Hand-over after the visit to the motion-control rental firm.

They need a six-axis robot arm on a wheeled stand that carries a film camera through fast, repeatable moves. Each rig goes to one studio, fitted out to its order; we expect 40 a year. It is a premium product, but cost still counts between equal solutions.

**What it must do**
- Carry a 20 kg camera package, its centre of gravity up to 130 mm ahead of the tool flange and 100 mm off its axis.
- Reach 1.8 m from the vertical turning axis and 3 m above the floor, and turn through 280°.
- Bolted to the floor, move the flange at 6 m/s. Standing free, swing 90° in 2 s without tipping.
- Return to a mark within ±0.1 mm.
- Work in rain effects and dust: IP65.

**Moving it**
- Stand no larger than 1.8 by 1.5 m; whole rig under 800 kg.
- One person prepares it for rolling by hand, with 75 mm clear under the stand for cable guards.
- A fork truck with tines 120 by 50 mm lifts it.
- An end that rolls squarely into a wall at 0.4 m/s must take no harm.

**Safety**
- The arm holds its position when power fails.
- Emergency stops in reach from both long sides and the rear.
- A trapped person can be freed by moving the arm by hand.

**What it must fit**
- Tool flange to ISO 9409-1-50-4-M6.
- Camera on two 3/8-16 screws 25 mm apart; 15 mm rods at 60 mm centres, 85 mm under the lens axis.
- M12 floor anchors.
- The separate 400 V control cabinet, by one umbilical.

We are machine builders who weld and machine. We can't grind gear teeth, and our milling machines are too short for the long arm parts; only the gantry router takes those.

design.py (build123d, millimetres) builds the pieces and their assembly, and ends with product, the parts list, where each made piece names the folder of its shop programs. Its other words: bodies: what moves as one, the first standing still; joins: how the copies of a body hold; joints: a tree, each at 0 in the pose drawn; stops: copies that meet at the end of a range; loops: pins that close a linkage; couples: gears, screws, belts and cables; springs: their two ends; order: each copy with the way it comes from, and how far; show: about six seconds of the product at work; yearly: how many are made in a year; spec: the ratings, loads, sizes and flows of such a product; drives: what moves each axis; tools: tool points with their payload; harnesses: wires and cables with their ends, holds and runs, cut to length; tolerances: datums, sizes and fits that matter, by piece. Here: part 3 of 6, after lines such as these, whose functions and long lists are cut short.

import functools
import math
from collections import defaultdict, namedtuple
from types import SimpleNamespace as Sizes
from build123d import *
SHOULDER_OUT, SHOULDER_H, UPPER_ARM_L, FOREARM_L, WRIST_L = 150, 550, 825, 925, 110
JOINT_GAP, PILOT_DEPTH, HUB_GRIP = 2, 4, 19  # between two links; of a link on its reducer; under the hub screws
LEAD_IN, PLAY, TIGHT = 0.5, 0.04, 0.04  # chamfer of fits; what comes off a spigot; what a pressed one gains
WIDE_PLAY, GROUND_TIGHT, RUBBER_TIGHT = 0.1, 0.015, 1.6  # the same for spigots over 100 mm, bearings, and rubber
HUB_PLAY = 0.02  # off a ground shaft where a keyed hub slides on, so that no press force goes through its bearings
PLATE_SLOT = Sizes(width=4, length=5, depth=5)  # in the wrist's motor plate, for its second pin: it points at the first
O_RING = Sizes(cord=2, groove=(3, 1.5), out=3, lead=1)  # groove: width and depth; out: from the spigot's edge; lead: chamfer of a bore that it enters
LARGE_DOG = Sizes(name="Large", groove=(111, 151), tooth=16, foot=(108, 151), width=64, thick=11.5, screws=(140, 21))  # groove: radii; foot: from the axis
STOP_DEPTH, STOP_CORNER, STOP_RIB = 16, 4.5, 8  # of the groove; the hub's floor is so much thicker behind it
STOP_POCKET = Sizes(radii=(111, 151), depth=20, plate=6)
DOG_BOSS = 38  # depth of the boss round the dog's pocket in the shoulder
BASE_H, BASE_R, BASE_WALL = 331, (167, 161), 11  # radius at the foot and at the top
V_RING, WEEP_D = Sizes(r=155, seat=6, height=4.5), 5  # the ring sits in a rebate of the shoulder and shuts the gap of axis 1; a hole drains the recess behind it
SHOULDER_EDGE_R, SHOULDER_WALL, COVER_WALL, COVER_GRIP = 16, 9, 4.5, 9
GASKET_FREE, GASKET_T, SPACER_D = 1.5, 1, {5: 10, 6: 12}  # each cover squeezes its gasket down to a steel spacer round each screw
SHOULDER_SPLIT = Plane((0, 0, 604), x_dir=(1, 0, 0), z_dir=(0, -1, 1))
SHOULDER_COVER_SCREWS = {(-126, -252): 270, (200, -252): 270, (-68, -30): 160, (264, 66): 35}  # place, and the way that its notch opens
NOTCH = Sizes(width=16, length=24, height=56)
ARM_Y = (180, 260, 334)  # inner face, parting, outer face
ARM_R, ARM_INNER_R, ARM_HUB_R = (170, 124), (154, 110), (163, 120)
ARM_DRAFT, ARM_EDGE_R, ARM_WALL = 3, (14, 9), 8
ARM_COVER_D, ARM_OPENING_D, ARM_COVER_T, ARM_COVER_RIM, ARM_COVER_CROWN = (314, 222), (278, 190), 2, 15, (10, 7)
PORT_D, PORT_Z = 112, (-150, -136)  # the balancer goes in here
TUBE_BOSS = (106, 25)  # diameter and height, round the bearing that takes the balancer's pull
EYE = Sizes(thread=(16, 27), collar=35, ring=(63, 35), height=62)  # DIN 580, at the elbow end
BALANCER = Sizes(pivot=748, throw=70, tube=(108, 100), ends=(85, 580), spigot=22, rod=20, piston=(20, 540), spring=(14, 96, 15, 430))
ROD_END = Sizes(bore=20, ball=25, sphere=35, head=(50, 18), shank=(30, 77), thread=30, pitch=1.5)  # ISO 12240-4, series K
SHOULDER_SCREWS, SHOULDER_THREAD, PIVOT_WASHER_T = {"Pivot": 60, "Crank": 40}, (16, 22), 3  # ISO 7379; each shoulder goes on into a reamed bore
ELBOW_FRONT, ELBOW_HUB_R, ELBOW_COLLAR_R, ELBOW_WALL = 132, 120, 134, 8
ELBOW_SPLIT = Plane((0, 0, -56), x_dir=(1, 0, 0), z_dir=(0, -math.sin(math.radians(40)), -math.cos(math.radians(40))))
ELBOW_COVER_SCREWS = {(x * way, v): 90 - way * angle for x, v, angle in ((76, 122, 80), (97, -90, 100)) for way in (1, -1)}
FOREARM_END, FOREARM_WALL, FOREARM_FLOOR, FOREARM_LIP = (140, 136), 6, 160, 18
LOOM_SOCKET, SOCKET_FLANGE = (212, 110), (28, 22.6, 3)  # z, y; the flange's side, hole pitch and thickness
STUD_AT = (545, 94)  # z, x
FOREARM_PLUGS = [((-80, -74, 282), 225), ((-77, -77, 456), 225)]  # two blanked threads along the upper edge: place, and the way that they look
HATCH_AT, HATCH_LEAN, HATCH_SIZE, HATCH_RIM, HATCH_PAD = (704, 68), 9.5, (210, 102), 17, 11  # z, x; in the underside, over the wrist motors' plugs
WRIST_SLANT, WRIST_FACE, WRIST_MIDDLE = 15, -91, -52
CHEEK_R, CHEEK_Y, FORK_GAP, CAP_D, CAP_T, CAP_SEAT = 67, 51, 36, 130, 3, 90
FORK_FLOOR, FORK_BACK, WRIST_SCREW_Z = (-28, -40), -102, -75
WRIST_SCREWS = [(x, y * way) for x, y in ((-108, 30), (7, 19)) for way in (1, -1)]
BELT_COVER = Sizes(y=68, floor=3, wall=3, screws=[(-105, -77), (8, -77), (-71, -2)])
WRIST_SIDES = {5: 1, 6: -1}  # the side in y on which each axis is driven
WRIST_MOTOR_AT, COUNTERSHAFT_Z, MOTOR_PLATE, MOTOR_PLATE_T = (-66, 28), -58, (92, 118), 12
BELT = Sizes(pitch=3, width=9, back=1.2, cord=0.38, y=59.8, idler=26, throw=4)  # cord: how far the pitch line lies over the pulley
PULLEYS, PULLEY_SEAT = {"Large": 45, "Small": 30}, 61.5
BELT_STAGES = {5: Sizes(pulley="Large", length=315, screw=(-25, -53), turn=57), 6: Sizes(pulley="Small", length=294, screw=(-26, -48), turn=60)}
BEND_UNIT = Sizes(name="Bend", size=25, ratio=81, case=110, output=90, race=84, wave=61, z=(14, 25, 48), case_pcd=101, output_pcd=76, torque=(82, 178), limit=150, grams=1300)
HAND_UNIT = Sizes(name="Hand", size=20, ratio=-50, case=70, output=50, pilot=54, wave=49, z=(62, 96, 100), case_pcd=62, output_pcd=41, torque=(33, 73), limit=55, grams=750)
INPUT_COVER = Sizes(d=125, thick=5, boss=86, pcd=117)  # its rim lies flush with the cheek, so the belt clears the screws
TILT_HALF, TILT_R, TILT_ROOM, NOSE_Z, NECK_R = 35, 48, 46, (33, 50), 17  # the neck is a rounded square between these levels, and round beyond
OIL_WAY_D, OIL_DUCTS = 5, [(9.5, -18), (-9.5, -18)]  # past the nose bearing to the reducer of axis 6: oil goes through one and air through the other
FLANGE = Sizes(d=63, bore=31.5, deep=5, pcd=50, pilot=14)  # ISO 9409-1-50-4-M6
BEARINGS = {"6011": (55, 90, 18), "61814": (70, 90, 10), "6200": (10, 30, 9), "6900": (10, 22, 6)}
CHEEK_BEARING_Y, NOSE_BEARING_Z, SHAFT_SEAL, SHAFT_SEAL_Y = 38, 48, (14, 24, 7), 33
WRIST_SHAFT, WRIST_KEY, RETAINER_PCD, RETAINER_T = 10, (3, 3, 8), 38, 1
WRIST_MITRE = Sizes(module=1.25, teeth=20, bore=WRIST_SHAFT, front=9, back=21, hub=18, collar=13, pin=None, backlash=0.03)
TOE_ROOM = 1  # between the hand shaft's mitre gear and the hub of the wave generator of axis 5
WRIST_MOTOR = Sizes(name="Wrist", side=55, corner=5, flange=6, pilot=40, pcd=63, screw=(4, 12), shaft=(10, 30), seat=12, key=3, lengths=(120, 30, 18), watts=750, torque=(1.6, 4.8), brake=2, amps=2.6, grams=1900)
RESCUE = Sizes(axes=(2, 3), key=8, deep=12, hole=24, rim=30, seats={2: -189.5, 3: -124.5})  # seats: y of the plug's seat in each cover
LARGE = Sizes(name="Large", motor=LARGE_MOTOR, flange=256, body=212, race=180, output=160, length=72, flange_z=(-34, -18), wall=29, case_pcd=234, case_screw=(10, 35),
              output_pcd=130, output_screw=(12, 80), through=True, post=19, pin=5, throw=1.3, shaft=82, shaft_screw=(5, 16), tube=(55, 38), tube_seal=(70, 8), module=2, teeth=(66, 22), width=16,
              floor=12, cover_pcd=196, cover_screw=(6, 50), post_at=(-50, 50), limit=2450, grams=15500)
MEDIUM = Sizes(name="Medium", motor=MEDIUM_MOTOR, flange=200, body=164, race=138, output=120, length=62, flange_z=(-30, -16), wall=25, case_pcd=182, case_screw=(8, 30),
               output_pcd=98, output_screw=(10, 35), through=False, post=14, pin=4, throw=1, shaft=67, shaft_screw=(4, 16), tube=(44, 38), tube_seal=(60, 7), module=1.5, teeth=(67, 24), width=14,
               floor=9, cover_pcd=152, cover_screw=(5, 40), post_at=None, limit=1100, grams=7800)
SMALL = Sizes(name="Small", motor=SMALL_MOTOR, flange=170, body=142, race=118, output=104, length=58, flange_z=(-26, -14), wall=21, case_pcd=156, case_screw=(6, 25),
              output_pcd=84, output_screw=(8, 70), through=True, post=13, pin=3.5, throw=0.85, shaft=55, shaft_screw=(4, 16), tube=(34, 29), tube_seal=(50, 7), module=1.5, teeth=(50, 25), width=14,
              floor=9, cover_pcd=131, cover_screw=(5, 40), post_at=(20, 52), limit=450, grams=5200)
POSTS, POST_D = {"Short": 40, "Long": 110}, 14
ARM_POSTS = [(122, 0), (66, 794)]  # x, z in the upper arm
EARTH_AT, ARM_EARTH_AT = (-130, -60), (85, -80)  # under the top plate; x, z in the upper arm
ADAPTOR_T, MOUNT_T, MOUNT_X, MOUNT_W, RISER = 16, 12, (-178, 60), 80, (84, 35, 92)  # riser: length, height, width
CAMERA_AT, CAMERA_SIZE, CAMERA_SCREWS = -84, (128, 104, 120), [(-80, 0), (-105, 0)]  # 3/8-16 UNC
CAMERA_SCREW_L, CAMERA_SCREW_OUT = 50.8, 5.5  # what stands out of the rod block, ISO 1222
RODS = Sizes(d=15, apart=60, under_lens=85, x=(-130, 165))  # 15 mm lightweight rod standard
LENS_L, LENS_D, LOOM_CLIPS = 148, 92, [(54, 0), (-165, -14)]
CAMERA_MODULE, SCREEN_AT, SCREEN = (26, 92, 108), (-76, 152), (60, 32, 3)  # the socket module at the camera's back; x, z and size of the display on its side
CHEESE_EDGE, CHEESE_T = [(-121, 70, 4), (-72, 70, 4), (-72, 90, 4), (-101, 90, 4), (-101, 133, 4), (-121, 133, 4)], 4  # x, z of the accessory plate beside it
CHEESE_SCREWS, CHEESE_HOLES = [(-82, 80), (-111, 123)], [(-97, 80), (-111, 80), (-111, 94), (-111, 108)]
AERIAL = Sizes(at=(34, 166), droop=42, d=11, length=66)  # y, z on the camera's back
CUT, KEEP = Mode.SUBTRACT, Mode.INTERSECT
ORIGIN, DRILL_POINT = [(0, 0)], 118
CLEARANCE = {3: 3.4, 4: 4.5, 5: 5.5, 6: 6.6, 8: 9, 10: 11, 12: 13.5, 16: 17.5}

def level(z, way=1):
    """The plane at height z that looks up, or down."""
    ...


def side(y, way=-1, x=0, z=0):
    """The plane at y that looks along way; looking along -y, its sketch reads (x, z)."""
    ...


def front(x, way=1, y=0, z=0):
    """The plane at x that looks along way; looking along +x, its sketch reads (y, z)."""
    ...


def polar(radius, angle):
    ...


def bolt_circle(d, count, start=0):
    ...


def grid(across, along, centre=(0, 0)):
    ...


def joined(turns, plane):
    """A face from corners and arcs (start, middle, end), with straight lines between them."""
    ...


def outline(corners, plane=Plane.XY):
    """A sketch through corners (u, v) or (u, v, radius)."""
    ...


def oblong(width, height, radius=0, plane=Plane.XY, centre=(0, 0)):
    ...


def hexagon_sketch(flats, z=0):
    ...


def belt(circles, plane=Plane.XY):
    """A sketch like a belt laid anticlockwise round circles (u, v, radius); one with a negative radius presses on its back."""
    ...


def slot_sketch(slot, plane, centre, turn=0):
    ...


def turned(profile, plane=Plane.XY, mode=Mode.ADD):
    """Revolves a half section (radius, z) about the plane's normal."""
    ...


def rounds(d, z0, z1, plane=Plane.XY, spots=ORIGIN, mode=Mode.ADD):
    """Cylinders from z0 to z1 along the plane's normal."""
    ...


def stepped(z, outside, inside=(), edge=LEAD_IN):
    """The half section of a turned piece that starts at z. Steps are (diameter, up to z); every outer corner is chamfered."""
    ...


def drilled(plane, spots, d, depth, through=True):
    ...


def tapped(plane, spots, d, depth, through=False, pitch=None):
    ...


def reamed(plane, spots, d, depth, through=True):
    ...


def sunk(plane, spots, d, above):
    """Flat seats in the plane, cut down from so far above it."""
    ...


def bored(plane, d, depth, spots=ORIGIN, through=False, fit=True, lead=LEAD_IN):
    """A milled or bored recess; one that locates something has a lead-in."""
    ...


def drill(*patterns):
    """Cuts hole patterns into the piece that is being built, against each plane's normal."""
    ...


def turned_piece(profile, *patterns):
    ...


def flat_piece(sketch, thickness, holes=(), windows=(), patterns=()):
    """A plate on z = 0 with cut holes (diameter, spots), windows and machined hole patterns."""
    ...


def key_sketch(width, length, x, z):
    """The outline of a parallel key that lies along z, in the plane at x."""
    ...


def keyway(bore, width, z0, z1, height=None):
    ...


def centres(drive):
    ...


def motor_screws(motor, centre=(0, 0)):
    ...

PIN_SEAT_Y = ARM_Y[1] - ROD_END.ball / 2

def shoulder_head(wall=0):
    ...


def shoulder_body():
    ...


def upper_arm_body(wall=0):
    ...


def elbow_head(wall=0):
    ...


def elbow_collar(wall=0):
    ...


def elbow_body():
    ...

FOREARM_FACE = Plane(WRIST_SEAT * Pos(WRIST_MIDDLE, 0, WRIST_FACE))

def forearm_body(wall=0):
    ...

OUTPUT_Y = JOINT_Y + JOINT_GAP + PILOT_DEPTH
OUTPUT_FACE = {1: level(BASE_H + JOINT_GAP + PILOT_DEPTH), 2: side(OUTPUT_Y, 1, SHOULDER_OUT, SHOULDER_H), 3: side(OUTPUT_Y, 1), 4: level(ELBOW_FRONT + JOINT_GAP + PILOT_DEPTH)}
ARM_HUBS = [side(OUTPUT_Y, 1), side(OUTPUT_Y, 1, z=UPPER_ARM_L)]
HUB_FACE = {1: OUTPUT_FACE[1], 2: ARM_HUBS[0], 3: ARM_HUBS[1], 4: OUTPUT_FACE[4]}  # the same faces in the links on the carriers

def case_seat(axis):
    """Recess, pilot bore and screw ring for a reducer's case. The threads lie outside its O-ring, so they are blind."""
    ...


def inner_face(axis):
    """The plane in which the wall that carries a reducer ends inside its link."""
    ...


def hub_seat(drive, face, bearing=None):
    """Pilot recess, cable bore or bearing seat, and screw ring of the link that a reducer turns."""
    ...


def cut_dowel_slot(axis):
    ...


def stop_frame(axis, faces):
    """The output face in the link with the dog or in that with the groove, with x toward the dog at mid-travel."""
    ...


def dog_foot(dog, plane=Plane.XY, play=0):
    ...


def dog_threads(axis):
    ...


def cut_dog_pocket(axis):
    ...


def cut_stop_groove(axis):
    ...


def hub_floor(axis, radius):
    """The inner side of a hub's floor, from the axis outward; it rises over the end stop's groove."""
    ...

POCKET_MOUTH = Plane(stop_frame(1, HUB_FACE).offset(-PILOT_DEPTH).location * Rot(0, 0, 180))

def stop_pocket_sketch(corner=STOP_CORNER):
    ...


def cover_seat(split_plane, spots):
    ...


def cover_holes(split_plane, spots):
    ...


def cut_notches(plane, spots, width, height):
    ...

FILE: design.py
# ---- Shoulder
SHOULDER_HOLES = [*hub_seat(LARGE, OUTPUT_FACE[1]), *case_seat(2), dog_threads(2), cover_seat(SHOULDER_SPLIT, SHOULDER_COVER_SCREWS)]


def shoulder_room():
    neck = BASE_R[1] - 13
    *floor, corner = hub_floor(1, neck)
    with BuildPart() as room:
        add(shoulder_head(SHOULDER_WALL))
        turned([*floor, (*corner, 8), (neck, 79), (0, 79)], OUTPUT_FACE[1])
        rounds(LARGE.flange + 26, 0, 60, inner_face(2), mode=CUT)
        extrude(dog_foot(LARGE_DOG, stop_frame(2, OUTPUT_FACE), -2 * SHOULDER_WALL), -DOG_BOSS, mode=CUT)
        rounds(32, -24, 4, SHOULDER_SPLIT, SHOULDER_COVER_SCREWS, CUT)
    return room.part


def make_shoulder():
    with BuildPart() as shoulder:
        add(shoulder_body())
        add(shoulder_room(), mode=CUT)
        split(bisect_by=SHOULDER_SPLIT, keep=Keep.BOTTOM)
        turned(stepped(BASE_H, [(2 * BASE_R[1] + 2, BASE_H + JOINT_GAP + V_RING.seat)], [(2 * V_RING.r, BASE_H + JOINT_GAP + V_RING.seat)], 0), mode=CUT)
        cut_dog_pocket(2)
        drill(*SHOULDER_HOLES)
        cut_dowel_slot(1)
        cut_stop_groove(1)
        extrude(stop_pocket_sketch(), STOP_POCKET.depth, dir=POCKET_MOUTH.z_dir, mode=CUT)
    return shoulder.part


def make_v_ring():
    """Drawn as fitted: its body is stretched by 5% onto the shoulder, and its lip presses on the base's top at z = 0."""
    back, out = JOINT_GAP + V_RING.seat, V_RING.height
    return turned_piece([(V_RING.r + r, z) for r, z in ((-0.2, 2.5), (out - 0.2, -0.3), (out, 0.3), (1.5, 3), (out, 3.5), (4, back), (-0.2, back))])


def cover_room(head, split_plane, spots):
    """The room under a sloping cover, between the notches of its four screws."""
    with BuildPart() as room:
        add(head(COVER_WALL))
        cut_notches(split_plane.offset(-4), spots, NOTCH.width + 2 * COVER_WALL, NOTCH.height + 20)
    return room.part


def crank_seat(axis):
    """The plug's seat on a sloping cover, in line with the motor behind it."""
    x, z = (SHOULDER_OUT + centres(LARGE), SHOULDER_H) if axis == 2 else polar(centres(MEDIUM), -THIRD_TURN)
    return side(RESCUE.seats[axis], -1, x, z)


def make_crank_plug():
    return turned_piece(stepped(-5, [(RESCUE.hole + 0.6, 0), (RESCUE.rim, 2)]))


def sloping_cover(head, split_plane, spots, axis):
    with BuildPart() as cover:
        add(head())
        add(cover_room(head, split_plane, spots), mode=CUT)
        split(bisect_by=split_plane.offset(GASKET_T))
        cut_notches(split_plane.offset(COVER_GRIP), spots, NOTCH.width, NOTCH.height)
        drill(cover_holes(split_plane, spots), sunk(crank_seat(axis), ORIGIN, RESCUE.rim + 2, 3), drilled(crank_seat(axis), ORIGIN, RESCUE.hole, 6))
    return cover.part


@functools.cache
def make_shoulder_cover():
    return sloping_cover(shoulder_head, SHOULDER_SPLIT, SHOULDER_COVER_SCREWS, 2)


def cover_gasket(cover, split_plane, spots):
    """A flat gasket with the outline of the cover's rim."""
    rim = split_plane.to_local_coords(cover).faces().filter_by(Plane.XY).filter_by_position(Axis.Z, 0, 2 * GASKET_T)
    with BuildPart() as gasket:
        extrude(Pos(0, 0, -GASKET_T) * rim.sort_by(SortBy.AREA)[-1], GASKET_FREE, dir=(0, 0, 1))
        rounds(SPACER_D[6], 0, GASKET_FREE, spots=spots, mode=CUT)
    return gasket.part


def make_shoulder_gasket():
    return cover_gasket(make_shoulder_cover(), SHOULDER_SPLIT, SHOULDER_COVER_SCREWS)


# ---- Upper arm
ARM_COVER_FACES = [side(ARM_Y[2], 1, z=z) for z in (0, UPPER_ARM_L)]
ARM_COVER_SCREWS = [bolt_circle(d - 16, 6) for d in ARM_COVER_D]
ARM_POST_SEATS = [side(OUTPUT_Y + HUB_GRIP, 1, *at) for at in ARM_POSTS]
ARM_EARTH_SEAT = side(OUTPUT_Y + HUB_GRIP + STOP_RIB + 5, 1, *ARM_EARTH_AT)
PIVOT_SEAT, PIVOT_DEPTH = side(PIN_SEAT_Y - PIVOT_WASHER_T, 1, z=BALANCER.pivot), SHOULDER_SCREWS["Pivot"] - ROD_END.ball - PIVOT_WASHER_T + 1
ARM_POST_HOLES = [tapped(seat, ORIGIN, 8, 13) for seat in ARM_POST_SEATS]
EYE_HOLE = tapped(Plane((0, ARM_Y[1], UPPER_ARM_L + ARM_R[1] + 2)), ORIGIN, *EYE.thread, True)
UPPER_ARM_HOLES = [*hub_seat(LARGE, ARM_HUBS[0], "6011"), *hub_seat(MEDIUM, ARM_HUBS[1]), EYE_HOLE,
                   sunk(PIVOT_SEAT, ORIGIN, 36, 3), reamed(PIVOT_SEAT, ORIGIN, ROD_END.bore, PIVOT_DEPTH, False), tapped(PIVOT_SEAT.offset(-PIVOT_DEPTH), ORIGIN, SHOULDER_THREAD[0], SHOULDER_THREAD[1] + 2),
                   *[tapped(face, spots, 5, ARM_WALL, True) for face, spots in zip(ARM_COVER_FACES, ARM_COVER_SCREWS)],
                   *[sunk(seat, ORIGIN, 22, STOP_RIB + 2) for seat in ARM_POST_SEATS], *ARM_POST_HOLES, sunk(ARM_EARTH_SEAT, ORIGIN, 36, 3), tapped(ARM_EARTH_SEAT, ORIGIN, 6, 12)]


def upper_arm_room():
    with BuildPart() as room:
        add(upper_arm_body(ARM_WALL))
        for axis, radius in zip((2, 3), ARM_HUB_R):
            turned([(0, 0), *hub_floor(axis, radius), (radius + 30, 0)], HUB_FACE[axis], CUT)  # the thick floor under the hub's screws
        turned([(0, -12), (15, -12), (13, 2), (0, 2)], ARM_EARTH_SEAT, CUT)
        rounds(TUBE_BOSS[0], 0, TUBE_BOSS[1], ARM_HUBS[0], mode=CUT)
        turned([(0, -61), (27, -61), (20, 1), (0, 1)], PIVOT_SEAT, CUT)
        rounds(EYE.collar - 3, -EYE_HOLE.depth, 0, EYE_HOLE.plane, mode=CUT)
        rounds(PORT_D + 12, -ARM_R[0], PORT_Z[1], spots=[(0, ARM_Y[1])], mode=CUT)
        rounds(PORT_D, -ARM_R[0] - 10, PORT_Z[1], spots=[(0, ARM_Y[1])])
        for face, d in zip(ARM_COVER_FACES, ARM_OPENING_D):
            rounds(d, -ARM_WALL - 1, 5, face)
    return room.part


def pad(seat, d):
    """A round boss that rises from a casting's skin to a flat seat."""
    turned([(0, -7), (d / 2 + 1, -7), (d / 2, 0), (0, 0)], seat)

def upper_arm_skin():
    with BuildPart() as skin:
        add(upper_arm_body())
        pad(EYE_HOLE.plane, EYE.collar + 1)
    return skin.part


def make_upper_arm():
    with BuildPart() as arm:
        add(upper_arm_skin())
        add(upper_arm_room(), mode=CUT)
        drill(*UPPER_ARM_HOLES)
        for axis in (2, 3):
            cut_dowel_slot(axis)
            cut_stop_groove(axis)
    return arm.part


def make_port_plug():
    return turned_piece(stepped(0, [(PORT_D + RUBBER_TIGHT - 6 * (k % 2), 2.4 * (k + 1)) for k in range(5)]))


def arm_cover_holes(end):
    return drilled(level(0), ARM_COVER_SCREWS[end], CLEARANCE[5], ARM_COVER_T)


def make_arm_cover(end):
    """A shallow spun dome with a flat rim; z points into the arm."""
    rim, crown, t = ARM_COVER_D[end] / 2, ARM_COVER_CROWN[end], ARM_COVER_T
    dome = [(0, -crown), ((rim - ARM_COVER_RIM) / 2, -0.75 * crown), (rim - ARM_COVER_RIM, 0)]
    with BuildPart() as cover:
        revolve(joined([dome, [(rim, 0)], [(rim, -t)], [(r, z - t) for r, z in dome[::-1]]], Plane.XZ))
        drill(arm_cover_holes(end))
    return cover.part


def make_arm_gasket(end):
    return flat_piece(Face(Wire.make_circle(ARM_COVER_D[end] / 2)), GASKET_FREE, [(ARM_OPENING_D[end] + 0.4, ORIGIN), (SPACER_D[5], ARM_COVER_SCREWS[end])])


# ---- Elbow
ELBOW_HOLES = [*case_seat(3), dog_threads(3), *case_seat(4), cover_seat(ELBOW_SPLIT, ELBOW_COVER_SCREWS)]


def elbow_room():
    with BuildPart() as room:
        add(elbow_head(ELBOW_WALL))
        turned(elbow_collar(ELBOW_WALL + 2))
        for axis in (3, 4):
            split(bisect_by=inner_face(axis), keep=Keep.BOTTOM)
        rounds(22, -22, 4, ELBOW_SPLIT, ELBOW_COVER_SCREWS, CUT)
    return room.part


def make_elbow():
    with BuildPart() as elbow:
        add(elbow_body())
        add(elbow_room(), mode=CUT)
        split(bisect_by=ELBOW_SPLIT, keep=Keep.BOTTOM)
        cut_dog_pocket(3)
        drill(*ELBOW_HOLES)
    return elbow.part


@functools.cache
def make_elbow_cover():
    return sloping_cover(elbow_head, ELBOW_SPLIT, ELBOW_COVER_SCREWS, 3)


def make_elbow_gasket():
    return cover_gasket(make_elbow_cover(), ELBOW_SPLIT, ELBOW_COVER_SCREWS)


# ---- Forearm
LOOM_SEAT, STUD_SEAT = side(LOOM_SOCKET[1], 1, z=LOOM_SOCKET[0]), front(STUD_AT[1], z=STUD_AT[0])
HATCH_SEAT = Plane(Pos(HATCH_AT[1], 0, HATCH_AT[0]) * Rot(0, 90 - HATCH_LEAN, 0))
HATCH_SCREWS = bolt_circle(HATCH_SIZE[0] - 16, 2) + grid(84, HATCH_SIZE[1] - 16)
STUD_HOLE, SOCKET_SCREWS = tapped(STUD_SEAT, ORIGIN, 12, 14, True), grid(SOCKET_FLANGE[1], SOCKET_FLANGE[1])
PLUG_HOLES = [tapped(Plane(at, z_dir=polar(1, angle)).offset(1.5), ORIGIN, 6, FOREARM_WALL + 4, True) for at, angle in FOREARM_PLUGS]
FOREARM_HOLES = [*hub_seat(SMALL, OUTPUT_FACE[4]), tapped(FOREARM_FACE, [(x - WRIST_MIDDLE, y) for x, y in WRIST_SCREWS], 6, 16), STUD_HOLE,
                 drilled(LOOM_SEAT, ORIGIN, 20.5, 14), tapped(LOOM_SEAT, SOCKET_SCREWS, 3, 8.5), tapped(HATCH_SEAT, HATCH_SCREWS, 5, HATCH_PAD, True), *PLUG_HOLES]
HARNESS_STUD = stepped(4 - STUD_AT[1], [(9, -16), (12, -3), (9.5, 0), (24, 20)])
TIE_HOLE = drilled(front(4.5, z=8 - STUD_AT[1]), ORIGIN, 5, 9)


def hatch_sketch(inset=0, plane=Plane.XY):
    length, width = HATCH_SIZE
    return belt([(way * (length - width) / 2, 0, width / 2 - inset) for way in (1, -1)], plane)


def forearm_room():
    with BuildPart() as room:
        add(forearm_body(FOREARM_WALL))
        split(bisect_by=level(FOREARM_FLOOR))
        split(bisect_by=FOREARM_FACE.offset(-FOREARM_LIP), keep=Keep.BOTTOM)
        for seat, d in ((LOOM_SEAT, 42), (STUD_SEAT, 34)):
            rounds(d, -14, 0, seat, mode=CUT)
        extrude(hatch_sketch(-2, HATCH_SEAT), -HATCH_PAD, mode=CUT)
        extrude(hatch_sketch(HATCH_RIM, HATCH_SEAT.offset(5)), -HATCH_PAD - 8)
    return room.part


def forearm_skin():
    with BuildPart() as skin:
        add(forearm_body())
        for seat, d in ((LOOM_SEAT, 42), (STUD_SEAT, 26)):
            pad(seat, d)
        extrude(hatch_sketch(-1, HATCH_SEAT), -8)
    return skin.part


def make_forearm_hatch():
    return flat_piece(hatch_sketch(), ARM_COVER_T, [(CLEARANCE[5], HATCH_SCREWS)])


def make_hatch_gasket():
    return flat_piece(hatch_sketch(), GASKET_FREE, [(SPACER_D[5], HATCH_SCREWS)], [hatch_sketch(HATCH_RIM)])


def make_forearm():
    with BuildPart() as forearm:
        add(forearm_skin())
        add(forearm_room(), mode=CUT)
        extrude(oblong(*MOTOR_PLATE, 8.5, FOREARM_FACE), -FOREARM_LIP, mode=CUT)
        drill(*FOREARM_HOLES)
        cut_dowel_slot(4)
    return forearm.part


def make_harness_stud():
    return turned_piece(HARNESS_STUD, TIE_HOLE)


def post_section(length):
    return stepped(-11, [(8, -2.5), (6.2, 0), (POST_D, length)])


def post_hole(length):
    return tapped(level(length), ORIGIN, 6, 12)


def make_harness_post(length):
    return turned_piece(post_section(length), post_hole(length))


# ======== Wrist. Each motor drives a strain wave reducer through a mitre pair and a toothed belt; axis 6 goes on through axis 5 and a further pair ========

WRIST_MOTOR_SPOTS = [(WRIST_MOTOR_AT[0], way * WRIST_MOTOR_AT[1]) for way in (1, -1)]
COUNTERSHAFT_AT = (WRIST_MOTOR_AT[0], COUNTERSHAFT_Z)
WRIST_BACK_Z = WRIST_FACE + MOTOR_PLATE_T / 2
WRIST_BACK, MOTOR_PLATE_BACK = level(WRIST_BACK_Z, -1), level(WRIST_BACK_Z - MOTOR_PLATE_T, -1)
MOTOR_PLATE_SCREWS, MOTOR_PLATE_DOWELS = [(WRIST_MOTOR_AT[0], 0), (-20, 43), (-20, -43)], [(-9, 43), (-9, -43)]
RETAINER_SCREWS, MITRE_ROOM_D = bolt_circle(RETAINER_PCD, 2), 28
PULLEY_BEARING_Y, MITRE_BEARING_END = CHEEK_Y - BEARINGS["6200"][2], WRIST_MITRE.back + BEARINGS["6900"][2]
COUNTER_MITRE_Y = [WRIST_MOTOR_AT[1] - z for z in (WRIST_MITRE.back, WRIST_MITRE.front)]
RING_TURN = round(math.degrees(math.atan2(-COUNTERSHAFT_AT[1], COUNTERSHAFT_AT[0])))  # the belt passes between the heads of both screw rings
INPUT_COVER_SCREWS, BEND_CASE_SCREWS = (bolt_circle(pcd, 8, RING_TURN) for pcd in (INPUT_COVER.pcd, BEND_UNIT.case_pcd))
BEND_OUTPUT_SCREWS, TRUNNION_SCREWS = bolt_circle(BEND_UNIT.output_pcd, 6), bolt_circle(58, 6, 30)
HAND_CASE_SCREWS, HAND_OUTPUT_SCREWS, HAND_DOWEL = bolt_circle(HAND_UNIT.case_pcd, 12, 15), bolt_circle(HAND_UNIT.output_pcd, 8, 22.5), [(-12, 0)]
MITRE_GREASE_HOLES = tapped(front(FORK_FLOOR[0], z=COUNTERSHAFT_Z - 4), bolt_circle(28, 2), 8, 25, True)


def bearing_seat(plane, name, depth=None):
    _, outside, width = BEARINGS[name]
    return bored(plane, outside - GROUND_TIGHT, depth or width)


def idler_at(axis):
    stage = BELT_STAGES[axis]
    return tuple(Vector(stage.screw) + Vector(polar(BELT.throw, stage.turn)))[:2]


def cheek_holes(axis):
    """A countershaft's bores, and the threads for the idler and the belt cover."""
    way = WRIST_SIDES[axis]
    at = lambda y, spot=COUNTERSHAFT_AT: side(way * y, way, *spot)
    return [bearing_seat(at(CHEEK_Y), "6200"), bored(at(PULLEY_BEARING_Y), MITRE_ROOM_D - 0.5, PULLEY_BEARING_Y - COUNTER_MITRE_Y[0], fit=False),
            bored(at(COUNTER_MITRE_Y[0]), BEARINGS["6900"][1], COUNTER_MITRE_Y[0], through=True), tapped(at(CHEEK_Y), RETAINER_SCREWS, 3, 6.5),
            *[tapped(at(CHEEK_Y, spot), ORIGIN, 4, 12) for spot in (BELT_STAGES[axis].screw, *BELT_COVER.screws)]]


BEND_SEAT, WRIST_SCREW_SEAT = side(BEND_UNIT.z[2], 1), level(WRIST_SCREW_Z)
WRIST_HOUSING_HOLES = [
    bored(side(CHEEK_Y, 1), INPUT_COVER.d + 1, CHEEK_Y - BEND_UNIT.z[2], fit=False), bored(BEND_SEAT, BEND_UNIT.case, BEND_UNIT.z[2] - BEND_UNIT.z[1] + 1),
    bored(side(BEND_UNIT.z[1] - 1, 1), 2 * TILT_R + 4, BEND_UNIT.z[1] - 1 + FORK_GAP, fit=False), tapped(BEND_SEAT, INPUT_COVER_SCREWS, 4, 8.5),
    bearing_seat(side(-CHEEK_Y), "61814", CHEEK_Y - CHEEK_BEARING_Y), bored(side(-CHEEK_BEARING_Y), BEARINGS["61814"][1] - 4, CHEEK_BEARING_Y - FORK_GAP, through=True, fit=False),
    *cheek_holes(5), *cheek_holes(6), bored(WRIST_BACK, MITRE_ROOM_D - 0.5, COUNTERSHAFT_Z - WRIST_BACK_Z - 2, WRIST_MOTOR_SPOTS, fit=False),
    tapped(WRIST_BACK, MOTOR_PLATE_SCREWS, 5, 11), reamed(WRIST_BACK, MOTOR_PLATE_DOWELS, 4, 6, False),
    drilled(WRIST_BACK, WRIST_SCREWS, CLEARANCE[6], WRIST_SCREW_Z - WRIST_BACK_Z), sunk(WRIST_SCREW_SEAT, WRIST_SCREWS[:2], 13, 32)]
MOTOR_PLATE_SEAT = MOTOR_PLATE_BACK.offset(-5.5)
MOTOR_PLATE_HOLES = [bored(MOTOR_PLATE_BACK, WRIST_MOTOR.pilot, 3, WRIST_MOTOR_SPOTS), bored(MOTOR_PLATE_BACK.offset(-3), MITRE_ROOM_D, MOTOR_PLATE_T - 3, WRIST_MOTOR_SPOTS, True, False),
                     tapped(MOTOR_PLATE_BACK, [at for centre in WRIST_MOTOR_SPOTS for at in motor_screws(WRIST_MOTOR, centre)], 4, 8),
                     sunk(MOTOR_PLATE_SEAT, MOTOR_PLATE_SCREWS, 10, 5.5), drilled(MOTOR_PLATE_SEAT, MOTOR_PLATE_SCREWS, CLEARANCE[5], MOTOR_PLATE_T - 5.5),
                     reamed(level(WRIST_BACK_Z), MOTOR_PLATE_DOWELS[:1], PLATE_SLOT.width, PLATE_SLOT.depth, False), drilled(level(WRIST_BACK_Z), WRIST_SCREWS, CLEARANCE[6], MOTOR_PLATE_T / 2)]


def wrist_sketch(y=0):
    """The side of the housing: a round cheek, and a wedge that runs back to the forearm."""
    top, bottom = WRIST_MIDDLE - FOREARM_END[0] / 2, WRIST_MIDDLE + FOREARM_END[0] / 2
    with BuildSketch(side(y)) as sketch:
        add(belt([(0, 0, CHEEK_R), (top + 3, WRIST_BACK_Z + 3, 3), (-60, WRIST_BACK_Z + 3, 3)]))
        add(outline([(-60, WRIST_BACK_Z), (bottom, WRIST_BACK_Z), (bottom, 0), (-60, 0)]))
        fillet(sketch.vertices().sort_by_distance((bottom, -CHEEK_R, 0))[0], 12)
    return sketch.sketch


def fork_gaps():
    """The gap between the cheeks, as a sketch and a depth from the front and from the back."""
    step_x, step_z = FORK_FLOOR
    gap = lambda floor, plane: oblong(2 * FORK_GAP, CHEEK_R + 12 - floor, 10.5, plane, (0, (CHEEK_R + 12 + floor) / 2))
    return (gap(WRIST_SCREW_Z, front(CHEEK_R)), CHEEK_R - step_x), (gap(step_z, front(FORK_BACK, -1)), step_x + 1 - FORK_BACK)


def make_wrist_housing():
    with BuildPart() as housing:
        extrude(wrist_sketch(), CHEEK_Y, both=True)
        for gap, depth in fork_gaps():
            extrude(gap, -depth, mode=CUT)
        drill(*WRIST_HOUSING_HOLES, MITRE_GREASE_HOLES)
    return housing.part


def spigot_sketch(out, z=WRIST_FACE):
    """The outline of the forearm's mouth, grown by so much."""
    return oblong(MOTOR_PLATE[0] + 2 * out, MOTOR_PLATE[1] + 2 * out, 8.5 + out, level(z), (WRIST_MIDDLE, 0))


def motor_plate_slot():
    return slot_sketch(PLATE_SLOT, level(WRIST_BACK_Z), MOTOR_PLATE_DOWELS[1], 90)


def make_motor_plate():
    """Carries both wrist motors. Its flange lies between wrist and forearm, and its spigot in the forearm's mouth."""
    width, depth = O_RING.groove
    with BuildPart() as plate:
        extrude(oblong(*FOREARM_END[:2], 5, level(WRIST_FACE), (WRIST_MIDDLE, 0)), MOTOR_PLATE_T / 2)
        extrude(spigot_sketch(-WIDE_PLAY), -MOTOR_PLATE_T / 2)
        extrude(spigot_sketch(O_RING.out + width / 2) - spigot_sketch(O_RING.out - width / 2), depth, mode=CUT)
        drill(*MOTOR_PLATE_HOLES)
        extrude(motor_plate_slot(), -PLATE_SLOT.depth, mode=CUT)
    return plate.part


def make_wrist_ring():
    path = spigot_sketch(O_RING.out, WRIST_FACE + O_RING.groove[1] / 2).outer_wire()
    with BuildPart() as ring:
        with BuildSketch(Plane(path @ 0, z_dir=path % 0)):
            Circle(O_RING.cord / 2)
        sweep(path=path)
    return ring.part


def belt_channel(axis):
    return belt([(0, 0, 24.5), (*COUNTERSHAFT_AT, 24.5)], side(WRIST_SIDES[axis] * CHEEK_Y))


def belt_cover_seats(axis):
    way = WRIST_SIDES[axis]
    return sunk(side(way * (BELT_COVER.y - 4.5), way), [(x, -way * z) for x, z in BELT_COVER.screws], 8, 4.5)


BELT_ROOM_DEPTH = BELT_COVER.y - BELT_COVER.floor - CHEEK_Y


def belt_cover_holes(axis):
    way, seats = WRIST_SIDES[axis], belt_cover_seats(axis)
    rim = lambda spot=(0, 0): side(way * CHEEK_Y, -way, *spot)
    return [bored(rim(), 2 * (CHEEK_R - BELT_COVER.wall), BELT_ROOM_DEPTH, fit=False), bored(rim(BELT_STAGES[axis].screw), BELT.idler + 2 * BELT.throw + 4, BELT_ROOM_DEPTH, fit=False),
            bored(rim(COUNTERSHAFT_AT).offset(-BELT_ROOM_DEPTH), 48, 1, fit=False), bored(side(way * BELT_COVER.y, way), CAP_SEAT, BELT_COVER.floor, through=True),
            seats, drilled(seats.plane, seats.spots, CLEARANCE[4], BELT_COVER.y - seats.above - CHEEK_Y)]


def make_belt_cover(axis):
    with BuildPart() as cover:
        extrude(wrist_sketch(WRIST_SIDES[axis] * CHEEK_Y), BELT_COVER.y - CHEEK_Y, dir=(0, WRIST_SIDES[axis], 0))
        extrude(belt_channel(axis), BELT_ROOM_DEPTH, dir=(0, WRIST_SIDES[axis], 0), mode=CUT)
        drill(*belt_cover_holes(axis))
    return cover.part


CAP_SPIGOT_R = CAP_SEAT / 2 + TIGHT
WRIST_CAP = [(0, -1), (41, -1), (41, -BELT_COVER.floor), (CAP_SPIGOT_R - 0.3, -BELT_COVER.floor), (CAP_SPIGOT_R, LEAD_IN - BELT_COVER.floor), (CAP_SPIGOT_R, 0),
             (CAP_D / 2, 0), (CAP_D / 2, CAP_T - 1.5), (CAP_D / 2 - 1, CAP_T - 0.5), (0, CAP_T)]


def make_wrist_cap():
    return turned_piece(WRIST_CAP)


# ---- Shafts, pulleys and belts. For what lies along axis 5, z runs outward from the wrist's middle
def wrist_shaft(start, collar, end, keys, taps):
    """A ground shaft with a collar between its bearings. It ends 0.2 inside a hub, so that an end screw clamps that to its bearing."""
    d = WRIST_SHAFT + 0.005  # k5; the outer hub goes on with the shaft in place, so it slides
    steps = [(d, collar[0]), (SHAFT_SEAL[0], collar[1]), (d, collar[1] + BEARINGS["6200"][2]), (WRIST_SHAFT - HUB_PLAY, end)]
    return Sizes(section=stepped(start, steps), rounds=[(size, low, high) for (_, low), (size, high) in zip([(0, start), *steps], steps)],
                 keyseats=[(WRIST_KEY[0], WRIST_KEY[2], WRIST_SHAFT / 2 - 0.6 * WRIST_KEY[1], z) for z in keys],
                 holes={way: tapped(level(end if way > 0 else start, way), ORIGIN, 4, 10) for way in taps})


NOSE_BEARING_END, HAND_CAM_END = NOSE_BEARING_Z + BEARINGS["6200"][2], HAND_UNIT.z[0] + 8
MITRE_KEY_Z, PULLEY_KEY_Z = (WRIST_MITRE.front + WRIST_MITRE.back) / 2, CHEEK_Y + 5
COUNTERSHAFT = wrist_shaft(1, (COUNTER_MITRE_Y[1], PULLEY_BEARING_Y), PULLEY_SEAT - 0.2, (sum(COUNTER_MITRE_Y) / 2, PULLEY_KEY_Z), [1])
CROSS_SHAFT = wrist_shaft(WRIST_MITRE.front + 0.2, (MITRE_BEARING_END, PULLEY_BEARING_Y), PULLEY_SEAT - 0.2, (MITRE_KEY_Z, PULLEY_KEY_Z), [1, -1])
HAND_SHAFT = wrist_shaft(WRIST_MITRE.front + 0.2, (MITRE_BEARING_END, NOSE_BEARING_Z), HAND_CAM_END - 0.2, (MITRE_KEY_Z, HAND_CAM_END - 6), [1, -1])


def make_wrist_shaft(shaft):
    with BuildPart() as piece:
        turned(shaft.section)
        drill(*shaft.holes.values())
        for keyseat in shaft.keyseats:
            extrude(key_sketch(*keyseat), WRIST_KEY[1], mode=CUT)
    return piece.part


def make_bearing_retainer():
    (east, _), (west, _) = RETAINER_SCREWS
    return flat_piece(belt([(east, 0, 4), (0, 0.5, 17), (west, 0, 4), (0, -0.5, 17)]), RETAINER_T, [(25, ORIGIN), (CLEARANCE[3], RETAINER_SCREWS)])


def pulley_radius(size):
    return PULLEYS[size] * BELT.pitch / math.tau - BELT.cord


def make_pulley(size, flange=2):
    """Those on the countershafts have no flanges, so that a slack belt slides on."""
    r, low, high = pulley_radius(size), BELT.y - BELT.width / 2 - 0.3, BELT.y + BELT.width / 2 + 0.3
    teeth = (low, high) if flange else (low - 0.8, high + 0.8)
    rim = [(2 * (r + flange), low), (2 * r, high), (2 * (r + flange), high + 0.8)] if flange else [(2 * r, high + 0.8)]
    with BuildPart() as pulley:
        turned(stepped(CHEEK_Y, [(15, low - 0.8), *rim], [(WRIST_SHAFT, PULLEY_SEAT), (14, high + 0.8)], 0))
        rounds(1.9, *teeth, spots=bolt_circle(2 * r - 0.4, PULLEYS[size]), mode=CUT)
        keyway(WRIST_SHAFT, WRIST_KEY[0], CHEEK_Y, PULLEY_SEAT)
    return pulley.part


def make_wrist_belt(axis):
    stage, plane = BELT_STAGES[axis], side(WRIST_SIDES[axis] * BELT.y)
    run = lambda out: belt([(0, 0, pulley_radius(stage.pulley) + out), (*COUNTERSHAFT_AT, pulley_radius("Large") + out), (*idler_at(axis), out - BELT.back - BELT.idler / 2)], plane)
    with BuildPart() as loop:
        extrude(run(BELT.back) - run(0), BELT.width / 2, both=True)
    return loop.part


IDLER_LEVELS = (BELT.y - 4.8, BELT.y + 4.8)
IDLER_SEAT, IDLER_BORE = level(IDLER_LEVELS[1] - 4), 17


def make_idler_eccentric():
    """Turned about its screw by a key in its hexagon socket, it sets the belt's tension."""
    low, high = IDLER_LEVELS
    with BuildPart() as eccentric:
        rounds(12, CHEEK_Y, low - 0.5)
        turned(stepped(low - 0.5, [(IDLER_BORE, low + 4), (IDLER_BORE + 2, high - 4), (IDLER_BORE, high)], edge=0), Plane((BELT.throw, 0, 0)))
        extrude(Pos(2 * BELT.throw, 0) * hexagon_sketch(4, high), -5, mode=CUT)
        drill(sunk(IDLER_SEAT, ORIGIN, 7.5, 4), drilled(IDLER_SEAT, ORIGIN, 4.2, IDLER_SEAT.origin.Z - CHEEK_Y))
    return eccentric.part


def make_idler_roller():
    (low, high), bore = IDLER_LEVELS, IDLER_BORE + 0.06
    return turned_piece(stepped(low, [(BELT.idler, high)], [(bore, low + 3.95), (bore + 2, high - 3.95), (bore, high)], 0))


BEND_CASE_HOLES, BEND_OUTPUT_HOLES = tapped(level(BEND_UNIT.z[2]), BEND_CASE_SCREWS, 4, 9), tapped(level(BEND_UNIT.z[0], -1), BEND_OUTPUT_SCREWS, 5, 12)
HAND_OUTPUT_HOLES = tapped(level(HAND_UNIT.z[2]), HAND_OUTPUT_SCREWS, 4, 8)


def make_bend_case():
    """The crossed roller bearing's outer ring and the hat-shaped flexspline."""
    unit, (face, low, high) = BEND_UNIT, BEND_UNIT.z
    with BuildPart() as case:
        turned(stepped(low, [(unit.case - PLAY, high - 2)], [(unit.race + 0.06, low + 6), (unit.race + 6.06, low + 14), (unit.race + 0.06, high - 2)], 0))
        turned(stepped(face + 0.5, [(unit.wave + 1, high - 2), (unit.case - PLAY, high)], [(unit.wave, high)], 0))
        drill(BEND_CASE_HOLES)
    return case.part


def make_bend_output():
    """The circular spline and the bearing's inner ring."""
    unit, (face, low, high) = BEND_UNIT, BEND_UNIT.z
    return turned_piece(stepped(face, [(unit.output - PLAY, low - 0.5), (unit.race, low + 6.05), (unit.race + 6, low + 13.95), (unit.race, high - 3)], [(unit.wave + 1.2, high - 3)]), BEND_OUTPUT_HOLES)


def make_hand_case():
    """The circular spline and the crossed roller bearing's outer ring."""
    unit, (low, high, face) = HAND_UNIT, HAND_UNIT.z
    section = stepped(low - 2, [(unit.pilot - PLAY, low), (unit.case, high), (unit.pilot + 2, face - 1)], [(unit.output + 0.06, high - 9), (unit.output + 4.06, high - 1), (unit.output + 0.06, face - 1)], 0.3)
    return turned_piece(section, drilled(level(high), HAND_CASE_SCREWS, CLEARANCE[3], high - low))


def make_hand_output():
    """The cup-shaped flexspline and the bearing's inner ring."""
    unit, (low, high, face) = HAND_UNIT, HAND_UNIT.z
    section = stepped(low + 0.5, [(unit.output, high - 8.95), (unit.output + 4, high - 1.05), (unit.output, face)], [(unit.wave, high - 12), (0, face - 2.5), (FLANGE.pilot, face)], 0)
    return turned_piece(section, HAND_OUTPUT_HOLES, reamed(level(face), HAND_DOWEL, 4, 6, False))


def make_wave_generator(unit):
    cam, low = unit.wave - 0.1, unit.z[0] + 0.5
    start, steps = (WRIST_MITRE.front, [(2 * (WRIST_MITRE.front - TOE_ROOM), low), (cam, WRIST_MITRE.back - 0.5), (13, WRIST_MITRE.back)]) if unit is BEND_UNIT else (NOSE_BEARING_END, [(15, low), (cam, HAND_CAM_END)])
    with BuildPart() as generator:
        turned(stepped(start, steps, [(WRIST_SHAFT, steps[-1][1])], 0))
        rounds(OIL_WAY_D, start, steps[-1][1], spots=bolt_circle(unit.wave - 20, 4, 45), mode=CUT)
        keyway(WRIST_SHAFT, WRIST_KEY[0], start, steps[-1][1])
    return generator.part


# ---- The two sleeves that carry the cross shafts, the tilting body and the tool flange
SLEEVE_BORES = [(BEARINGS["6900"][1], MITRE_BEARING_END + 0.5), (19, SHAFT_SEAL_Y), (SHAFT_SEAL[1], PULLEY_BEARING_Y), (BEARINGS["6200"][1] - GROUND_TIGHT, CHEEK_Y)]
SLEEVE_RETAINER_HOLES, INPUT_COVER_TOP = tapped(level(CHEEK_Y), RETAINER_SCREWS, 3, 6.5), BEND_UNIT.z[2] + INPUT_COVER.thick
INPUT_COVER_SECTION = stepped(WRIST_MITRE.back, [(32, 40), (46, BEND_UNIT.z[2] - 2), (BEND_UNIT.wave - PLAY, BEND_UNIT.z[2]), (INPUT_COVER.d, CHEEK_Y), (INPUT_COVER.boss, INPUT_COVER_TOP)], [*SLEEVE_BORES, (50, INPUT_COVER_TOP)])
IDLER_PASSES = [(BELT_STAGES[5].screw[0], -BELT_STAGES[5].screw[1])]
INPUT_COVER_HOLES = [SLEEVE_RETAINER_HOLES, drilled(level(CHEEK_Y), INPUT_COVER_SCREWS + BEND_CASE_SCREWS + IDLER_PASSES, CLEARANCE[4], CHEEK_Y - BEND_UNIT.z[2])]
HOLLOW_TRUNNION = stepped(WRIST_MITRE.back, [(TILT_ROOM - PLAY, TILT_HALF), (BEARINGS["61814"][0], CHEEK_BEARING_Y + BEARINGS["61814"][2]), (BEARINGS["61814"][0] + 4, CHEEK_Y)], SLEEVE_BORES)
TRUNNION_SEAT, BEND_SCREW_SEAT = level(CHEEK_Y - 4.5), side(BEND_UNIT.z[0] - 10)
HOLLOW_TRUNNION_HOLES = [SLEEVE_RETAINER_HOLES, sunk(TRUNNION_SEAT, TRUNNION_SCREWS, 8, 4.5), drilled(TRUNNION_SEAT, TRUNNION_SCREWS, CLEARANCE[4], CHEEK_Y - 4.5 - TILT_HALF)]
OIL_SEAT, TILT_RELIEF_Y = level(5 - TILT_R, -1), BEND_UNIT.z[1] - 1
TILTING_BODY_HOLES = [
    bored(side(TILT_HALF, 1), BEND_UNIT.case + 2, TILT_HALF - TILT_RELIEF_Y, fit=False), bored(side(TILT_RELIEF_Y, 1), BEND_UNIT.output, TILT_RELIEF_Y - BEND_UNIT.z[0]),
    bored(side(BEND_UNIT.z[0], 1), TILT_ROOM, BEND_UNIT.z[0] + TILT_HALF, through=True), tapped(side(-TILT_HALF), TRUNNION_SCREWS, 4, 10),
    sunk(BEND_SCREW_SEAT, BEND_OUTPUT_SCREWS, 10, TILT_HALF + BEND_SCREW_SEAT.origin.Y), drilled(side(BEND_UNIT.z[0], 1), BEND_OUTPUT_SCREWS, CLEARANCE[5], 10),
    bored(level(HAND_UNIT.z[0]), HAND_UNIT.pilot, HAND_UNIT.z[0] - NOSE_BEARING_END), bearing_seat(level(NOSE_BEARING_END), "6200"),
    bored(level(NOSE_BEARING_Z), BEARINGS["6900"][1], NOSE_BEARING_Z - WRIST_MITRE.back + 2, through=True), tapped(level(NOSE_BEARING_END), RETAINER_SCREWS, 3, 6.5),
    drilled(level(NOSE_BEARING_END), OIL_DUCTS, OIL_WAY_D, NOSE_BEARING_END - TILT_ROOM / 2 + 5),
    tapped(level(HAND_UNIT.z[0]), HAND_CASE_SCREWS, 3, 7.5), sunk(OIL_SEAT, ORIGIN, 16, 5), tapped(OIL_SEAT, ORIGIN, 8, TILT_R - TILT_ROOM / 2 - 4, True)]
TOOL_FLANGE = stepped(HAND_UNIT.z[2] - 2, [(FLANGE.pilot - PLAY, HAND_UNIT.z[2]), (FLANGE.d, WRIST_L)], [(0, WRIST_L - FLANGE.deep), (FLANGE.bore, WRIST_L)], 0.4)
FLANGE_SCREWS, FLANGE_DOWEL, FLANGE_T, FLANGE_SEAT = bolt_circle(FLANGE.pcd, 4, 45), [(FLANGE.pcd / 2, 0)], WRIST_L - HAND_UNIT.z[2], level(WRIST_L - 4.5)
FLANGE_HOLES = [tapped(level(WRIST_L), FLANGE_SCREWS, 6, FLANGE_T, True), reamed(level(WRIST_L), FLANGE_DOWEL, 6, 6, False), sunk(FLANGE_SEAT, HAND_OUTPUT_SCREWS, 7.5, 4.5),
                drilled(FLANGE_SEAT, HAND_OUTPUT_SCREWS, CLEARANCE[4], FLANGE_T - 4.5), reamed(level(WRIST_L - FLANGE.deep), HAND_DOWEL, 4, FLANGE_T - FLANGE.deep)]


def make_input_cover():
    return turned_piece(INPUT_COVER_SECTION, *INPUT_COVER_HOLES)


def make_hollow_trunnion():
    return turned_piece(HOLLOW_TRUNNION, *HOLLOW_TRUNNION_HOLES)


def make_tool_flange():
    return turned_piece(TOOL_FLANGE, *FLANGE_HOLES)


def tilting_sketch():
    """The side of the tilting body: a round hub and a straight neck."""
    with BuildSketch(side(0)) as sketch:
        Circle(TILT_R)
        Rectangle(HAND_UNIT.case, HAND_UNIT.z[0], align=(Align.CENTER, Align.MIN))
        fillet(sketch.vertices().filter_by_position(Axis.Y, 1, TILT_R), 10.5)
    return sketch.sketch


def nose_sketches():
    return oblong(HAND_UNIT.case - 0.2, 2 * TILT_HALF - 0.2, NECK_R, level(NOSE_Z[0])), Face(Wire.make_circle(HAND_UNIT.case / 2 - 0.25, level(NOSE_Z[1])))


def make_tilting_body():
    """Holds one oil bath for both reducers and the mitre pair between them."""
    with BuildPart() as body:
        extrude(tilting_sketch(), TILT_HALF, both=True)
        split(bisect_by=level(NOSE_Z[0]), keep=Keep.BOTTOM)
        for sketch, low, high in zip(nose_sketches(), NOSE_Z, (NOSE_Z[1], HAND_UNIT.z[0])):
            extrude(sketch, high - low)
        drill(*TILTING_BODY_HOLES)
    return body.part


# ======== Camera and its mount ========

MOUNT_Z = ADAPTOR_T + MOUNT_T
CAMERA_Z = MOUNT_Z + RISER[1]
LENS_Z = CAMERA_Z + CAMERA_SIZE[2] / 2
ROD_Z = LENS_Z - RODS.under_lens
CAMERA_BACK, CAMERA_FRONT = CAMERA_AT - CAMERA_SIZE[0] / 2, CAMERA_AT + CAMERA_SIZE[0] / 2

ADAPTOR = stepped(1 - FLANGE.deep, [(FLANGE.bore - PLAY, 0), (80, ADAPTOR_T), (FLANGE.bore - PLAY, ADAPTOR_T + 4)], [(20, ADAPTOR_T + 4)])
ADAPTOR_HOLES = [drilled(level(ADAPTOR_T), FLANGE_SCREWS, CLEARANCE[6], ADAPTOR_T), drilled(level(ADAPTOR_T), FLANGE_DOWEL, 6.1, ADAPTOR_T)]
CAMERA_SCREW_SEAT = level(CAMERA_Z + CAMERA_SCREW_OUT - CAMERA_SCREW_L, -1)
MOUNT_HOLES = [bored(level(MOUNT_Z), FLANGE.bore, MOUNT_T, through=True), drilled(level(MOUNT_Z), FLANGE_SCREWS, CLEARANCE[6], MOUNT_T), drilled(level(MOUNT_Z), FLANGE_DOWEL, 6.1, MOUNT_T),
               drilled(level(MOUNT_Z), CAMERA_SCREWS, 10, MOUNT_T), tapped(level(MOUNT_Z), LOOM_CLIPS, 6, MOUNT_T, True), sunk(CAMERA_SCREW_SEAT, CAMERA_SCREWS, 16, CAMERA_SCREW_SEAT.origin.Z - ADAPTOR_T)]
SUPPORT_ROD = stepped(0, [(RODS.d, RODS.x[1] - RODS.x[0])], edge=1)
ROD_SPOTS = [(way * RODS.apart / 2, ROD_Z) for way in (1, -1)]
RISER_HOLES = [drilled(level(CAMERA_Z), CAMERA_SCREWS, 10, RISER[1]), reamed(front(CAMERA_AT + RISER[0] / 2), ROD_SPOTS, RODS.d, RISER[0]),
               *[tapped(side(way * RISER[2] / 2, way, CAMERA_AT, ROD_Z), ORIGIN, 6, 10, True) for way in (1, -1)]]
CAMERA_HOLES = tapped(level(CAMERA_Z, -1), CAMERA_SCREWS, 9.525, 11, pitch=1.5875)
CAMERA_SOCKETS = {"power": (26, LENS_Z + 22), "sync": (26, LENS_Z - 4), "data": (26, LENS_Z - 30), "lens": (-10, LENS_Z + 38)}  # y, z on the camera's back
LENS_FLANGE = (68, -8, -6)  # diameter and faces, behind the PL mount's locking ring
FOCUS_RING_X, LENS_MOTOR_AT = 52, (0, LENS_Z - 64)
CAMERA_SIDE, AERIAL_SEAT = side(CAMERA_SIZE[1] / 2), front(CAMERA_BACK, -1, *AERIAL.at)
AERIAL_THREAD = tapped(AERIAL_SEAT, ORIGIN, 6, 7, pitch=0.75)
CHEESE_THREADS = tapped(side(CAMERA_SIZE[1] / 2, 1), [(x, -z) for x, z in CHEESE_SCREWS], 4, 8)


def make_flange_adaptor():
    return turned_piece(ADAPTOR, *ADAPTOR_HOLES)


def make_camera_plate():
    with BuildPart() as plate:
        extrude(oblong(MOUNT_X[1] - MOUNT_X[0], MOUNT_W, 12, level(ADAPTOR_T), (sum(MOUNT_X) / 2, 0)), MOUNT_T)
        drill(*MOUNT_HOLES)
    return plate.part


def make_rod_block():
    with BuildPart() as block:
        extrude(oblong(RISER[0], RISER[2], 3, level(MOUNT_Z), (CAMERA_AT, 0)), RISER[1])
        drill(*RISER_HOLES)
    return block.part


def make_support_rod():
    return turned_piece(SUPPORT_ROD)


def make_camera():
    (length, width, height), (back, *module) = CAMERA_SIZE, CAMERA_MODULE
    face = front(CAMERA_FRONT, z=LENS_Z)
    with BuildPart() as camera:
        extrude(oblong(width, height, 6, face), back - length)
        chamfer(camera.faces().sort_by(Axis.X)[-1].edges(), 4)
        extrude(oblong(*module, 6, front(CAMERA_BACK, z=LENS_Z)), back)
        turned(stepped(0, [(82, 10), (90, 20)], [(54, 20)], 1), face)  # PL mount
        for angle in (30, 210):
            extrude(oblong(12, 9, 0, Plane(face.location * Pos(0, 0, 11) * Rot(0, 0, angle)), (48, 0)), 8)  # the ears of its locking ring
        rounds(*LENS_FLANGE, face.offset(20), mode=CUT)
        for way in (1, -1):
            for k in range(4):
                extrude(oblong(52, 4, 0, side(way * width / 2, way, CAMERA_AT + 20, CAMERA_Z + 36 + 9 * k)), -3, mode=CUT)  # cooling slots
            for k in range(3):
                turned(stepped(-1, [(13, 3), (9.6, 10)], edge=0), side(way * module[0] / 2, way, CAMERA_BACK + back / 2, LENS_Z + 30 * (k - 1)))  # BNC sockets
        extrude(oblong(*SCREEN[:2], 2, CAMERA_SIDE, SCREEN_AT), 1, mode=CUT)
        rounds(8, -2, 1, CAMERA_SIDE, [(CAMERA_FRONT - 14, SCREEN_AT[1] + 12 * k) for k in (-1, 0, 1)])  # keys
        rounds(16, -6, 1, CAMERA_SIDE, [(CAMERA_FRONT - 28, CAMERA_Z + 17)])  # menu knob
        rounds(14, -5, 0, front(CAMERA_BACK), list(CAMERA_SOCKETS.values()))
        drill(CAMERA_HOLES, CHEESE_THREADS, AERIAL_THREAD)
    return camera.part


def make_camera_display():
    return flat_piece(oblong(*SCREEN[:2], 2, centre=SCREEN_AT), SCREEN[2])


def make_cheese_plate():
    return flat_piece(outline(CHEESE_EDGE), CHEESE_T, [(CLEARANCE[4], CHEESE_SCREWS), (CLEARANCE[6], CHEESE_HOLES)])


def make_aerial():
    knuckle = 16
    with BuildPart() as aerial:
        turned(stepped(-5, [(6, 0), (AERIAL.d + 3, knuckle + 7)], edge=1))
        turned(stepped(0, [(AERIAL.d - 3, 12), (AERIAL.d, AERIAL.length)], edge=1), Plane(Pos(0, 0, knuckle) * Rot(-AERIAL.droop, 0, 0)))
    return aerial.part


def make_lens():
    """z = 0 is the mount's face."""
    ring = FOCUS_RING_X - CAMERA_FRONT - 20
    with BuildPart() as lens:
        turned(stepped(-12, [(54, 0), (72, 12), (78, ring + 8), (86, ring + 32), (82, LENS_L - 46), (LENS_D, LENS_L - 20)], [(0, LENS_L - 36), (70, LENS_L - 28), (LENS_D - 10, LENS_L - 20)], 1))
        for z, r in ((20, 43), (ring, 45)):
            extrude(outline([polar(r - 2 * (k % 4 > 1), 3.75 * k) for k in range(96)], level(z)), 5, both=True)
        rounds(*LENS_FLANGE)
    return lens.part


def make_lens_glass():
    with BuildPart() as glass:
        with BuildSketch(Plane.XZ):
            with BuildLine():
                Polyline((0, 11), (0, 0), (35, 0), (35, 3))
                RadiusArc((35, 3), (0, 11), -80)
            make_face()
        revolve()
    return glass.part


def make_lens_motor():
    """Clamped to one rod, between the rods and the lens."""
    rod, plane = ROD_SPOTS[1], front(FOCUS_RING_X)
    with BuildPart() as motor:
        extrude(belt([(*rod, 9.5), (*LENS_MOTOR_AT, 16)], plane.offset(-26)), 18)
        rounds(28, -62, -26, plane, [LENS_MOTOR_AT])
        rounds(10, -8, 0, plane, [LENS_MOTOR_AT])
        rounds(2 * (math.dist(LENS_MOTOR_AT, (0, LENS_Z)) - 45.2), -4, 4, plane, [LENS_MOTOR_AT])
        rounds(RODS.d, -26, -8, plane, [rod], CUT)
    return motor.part
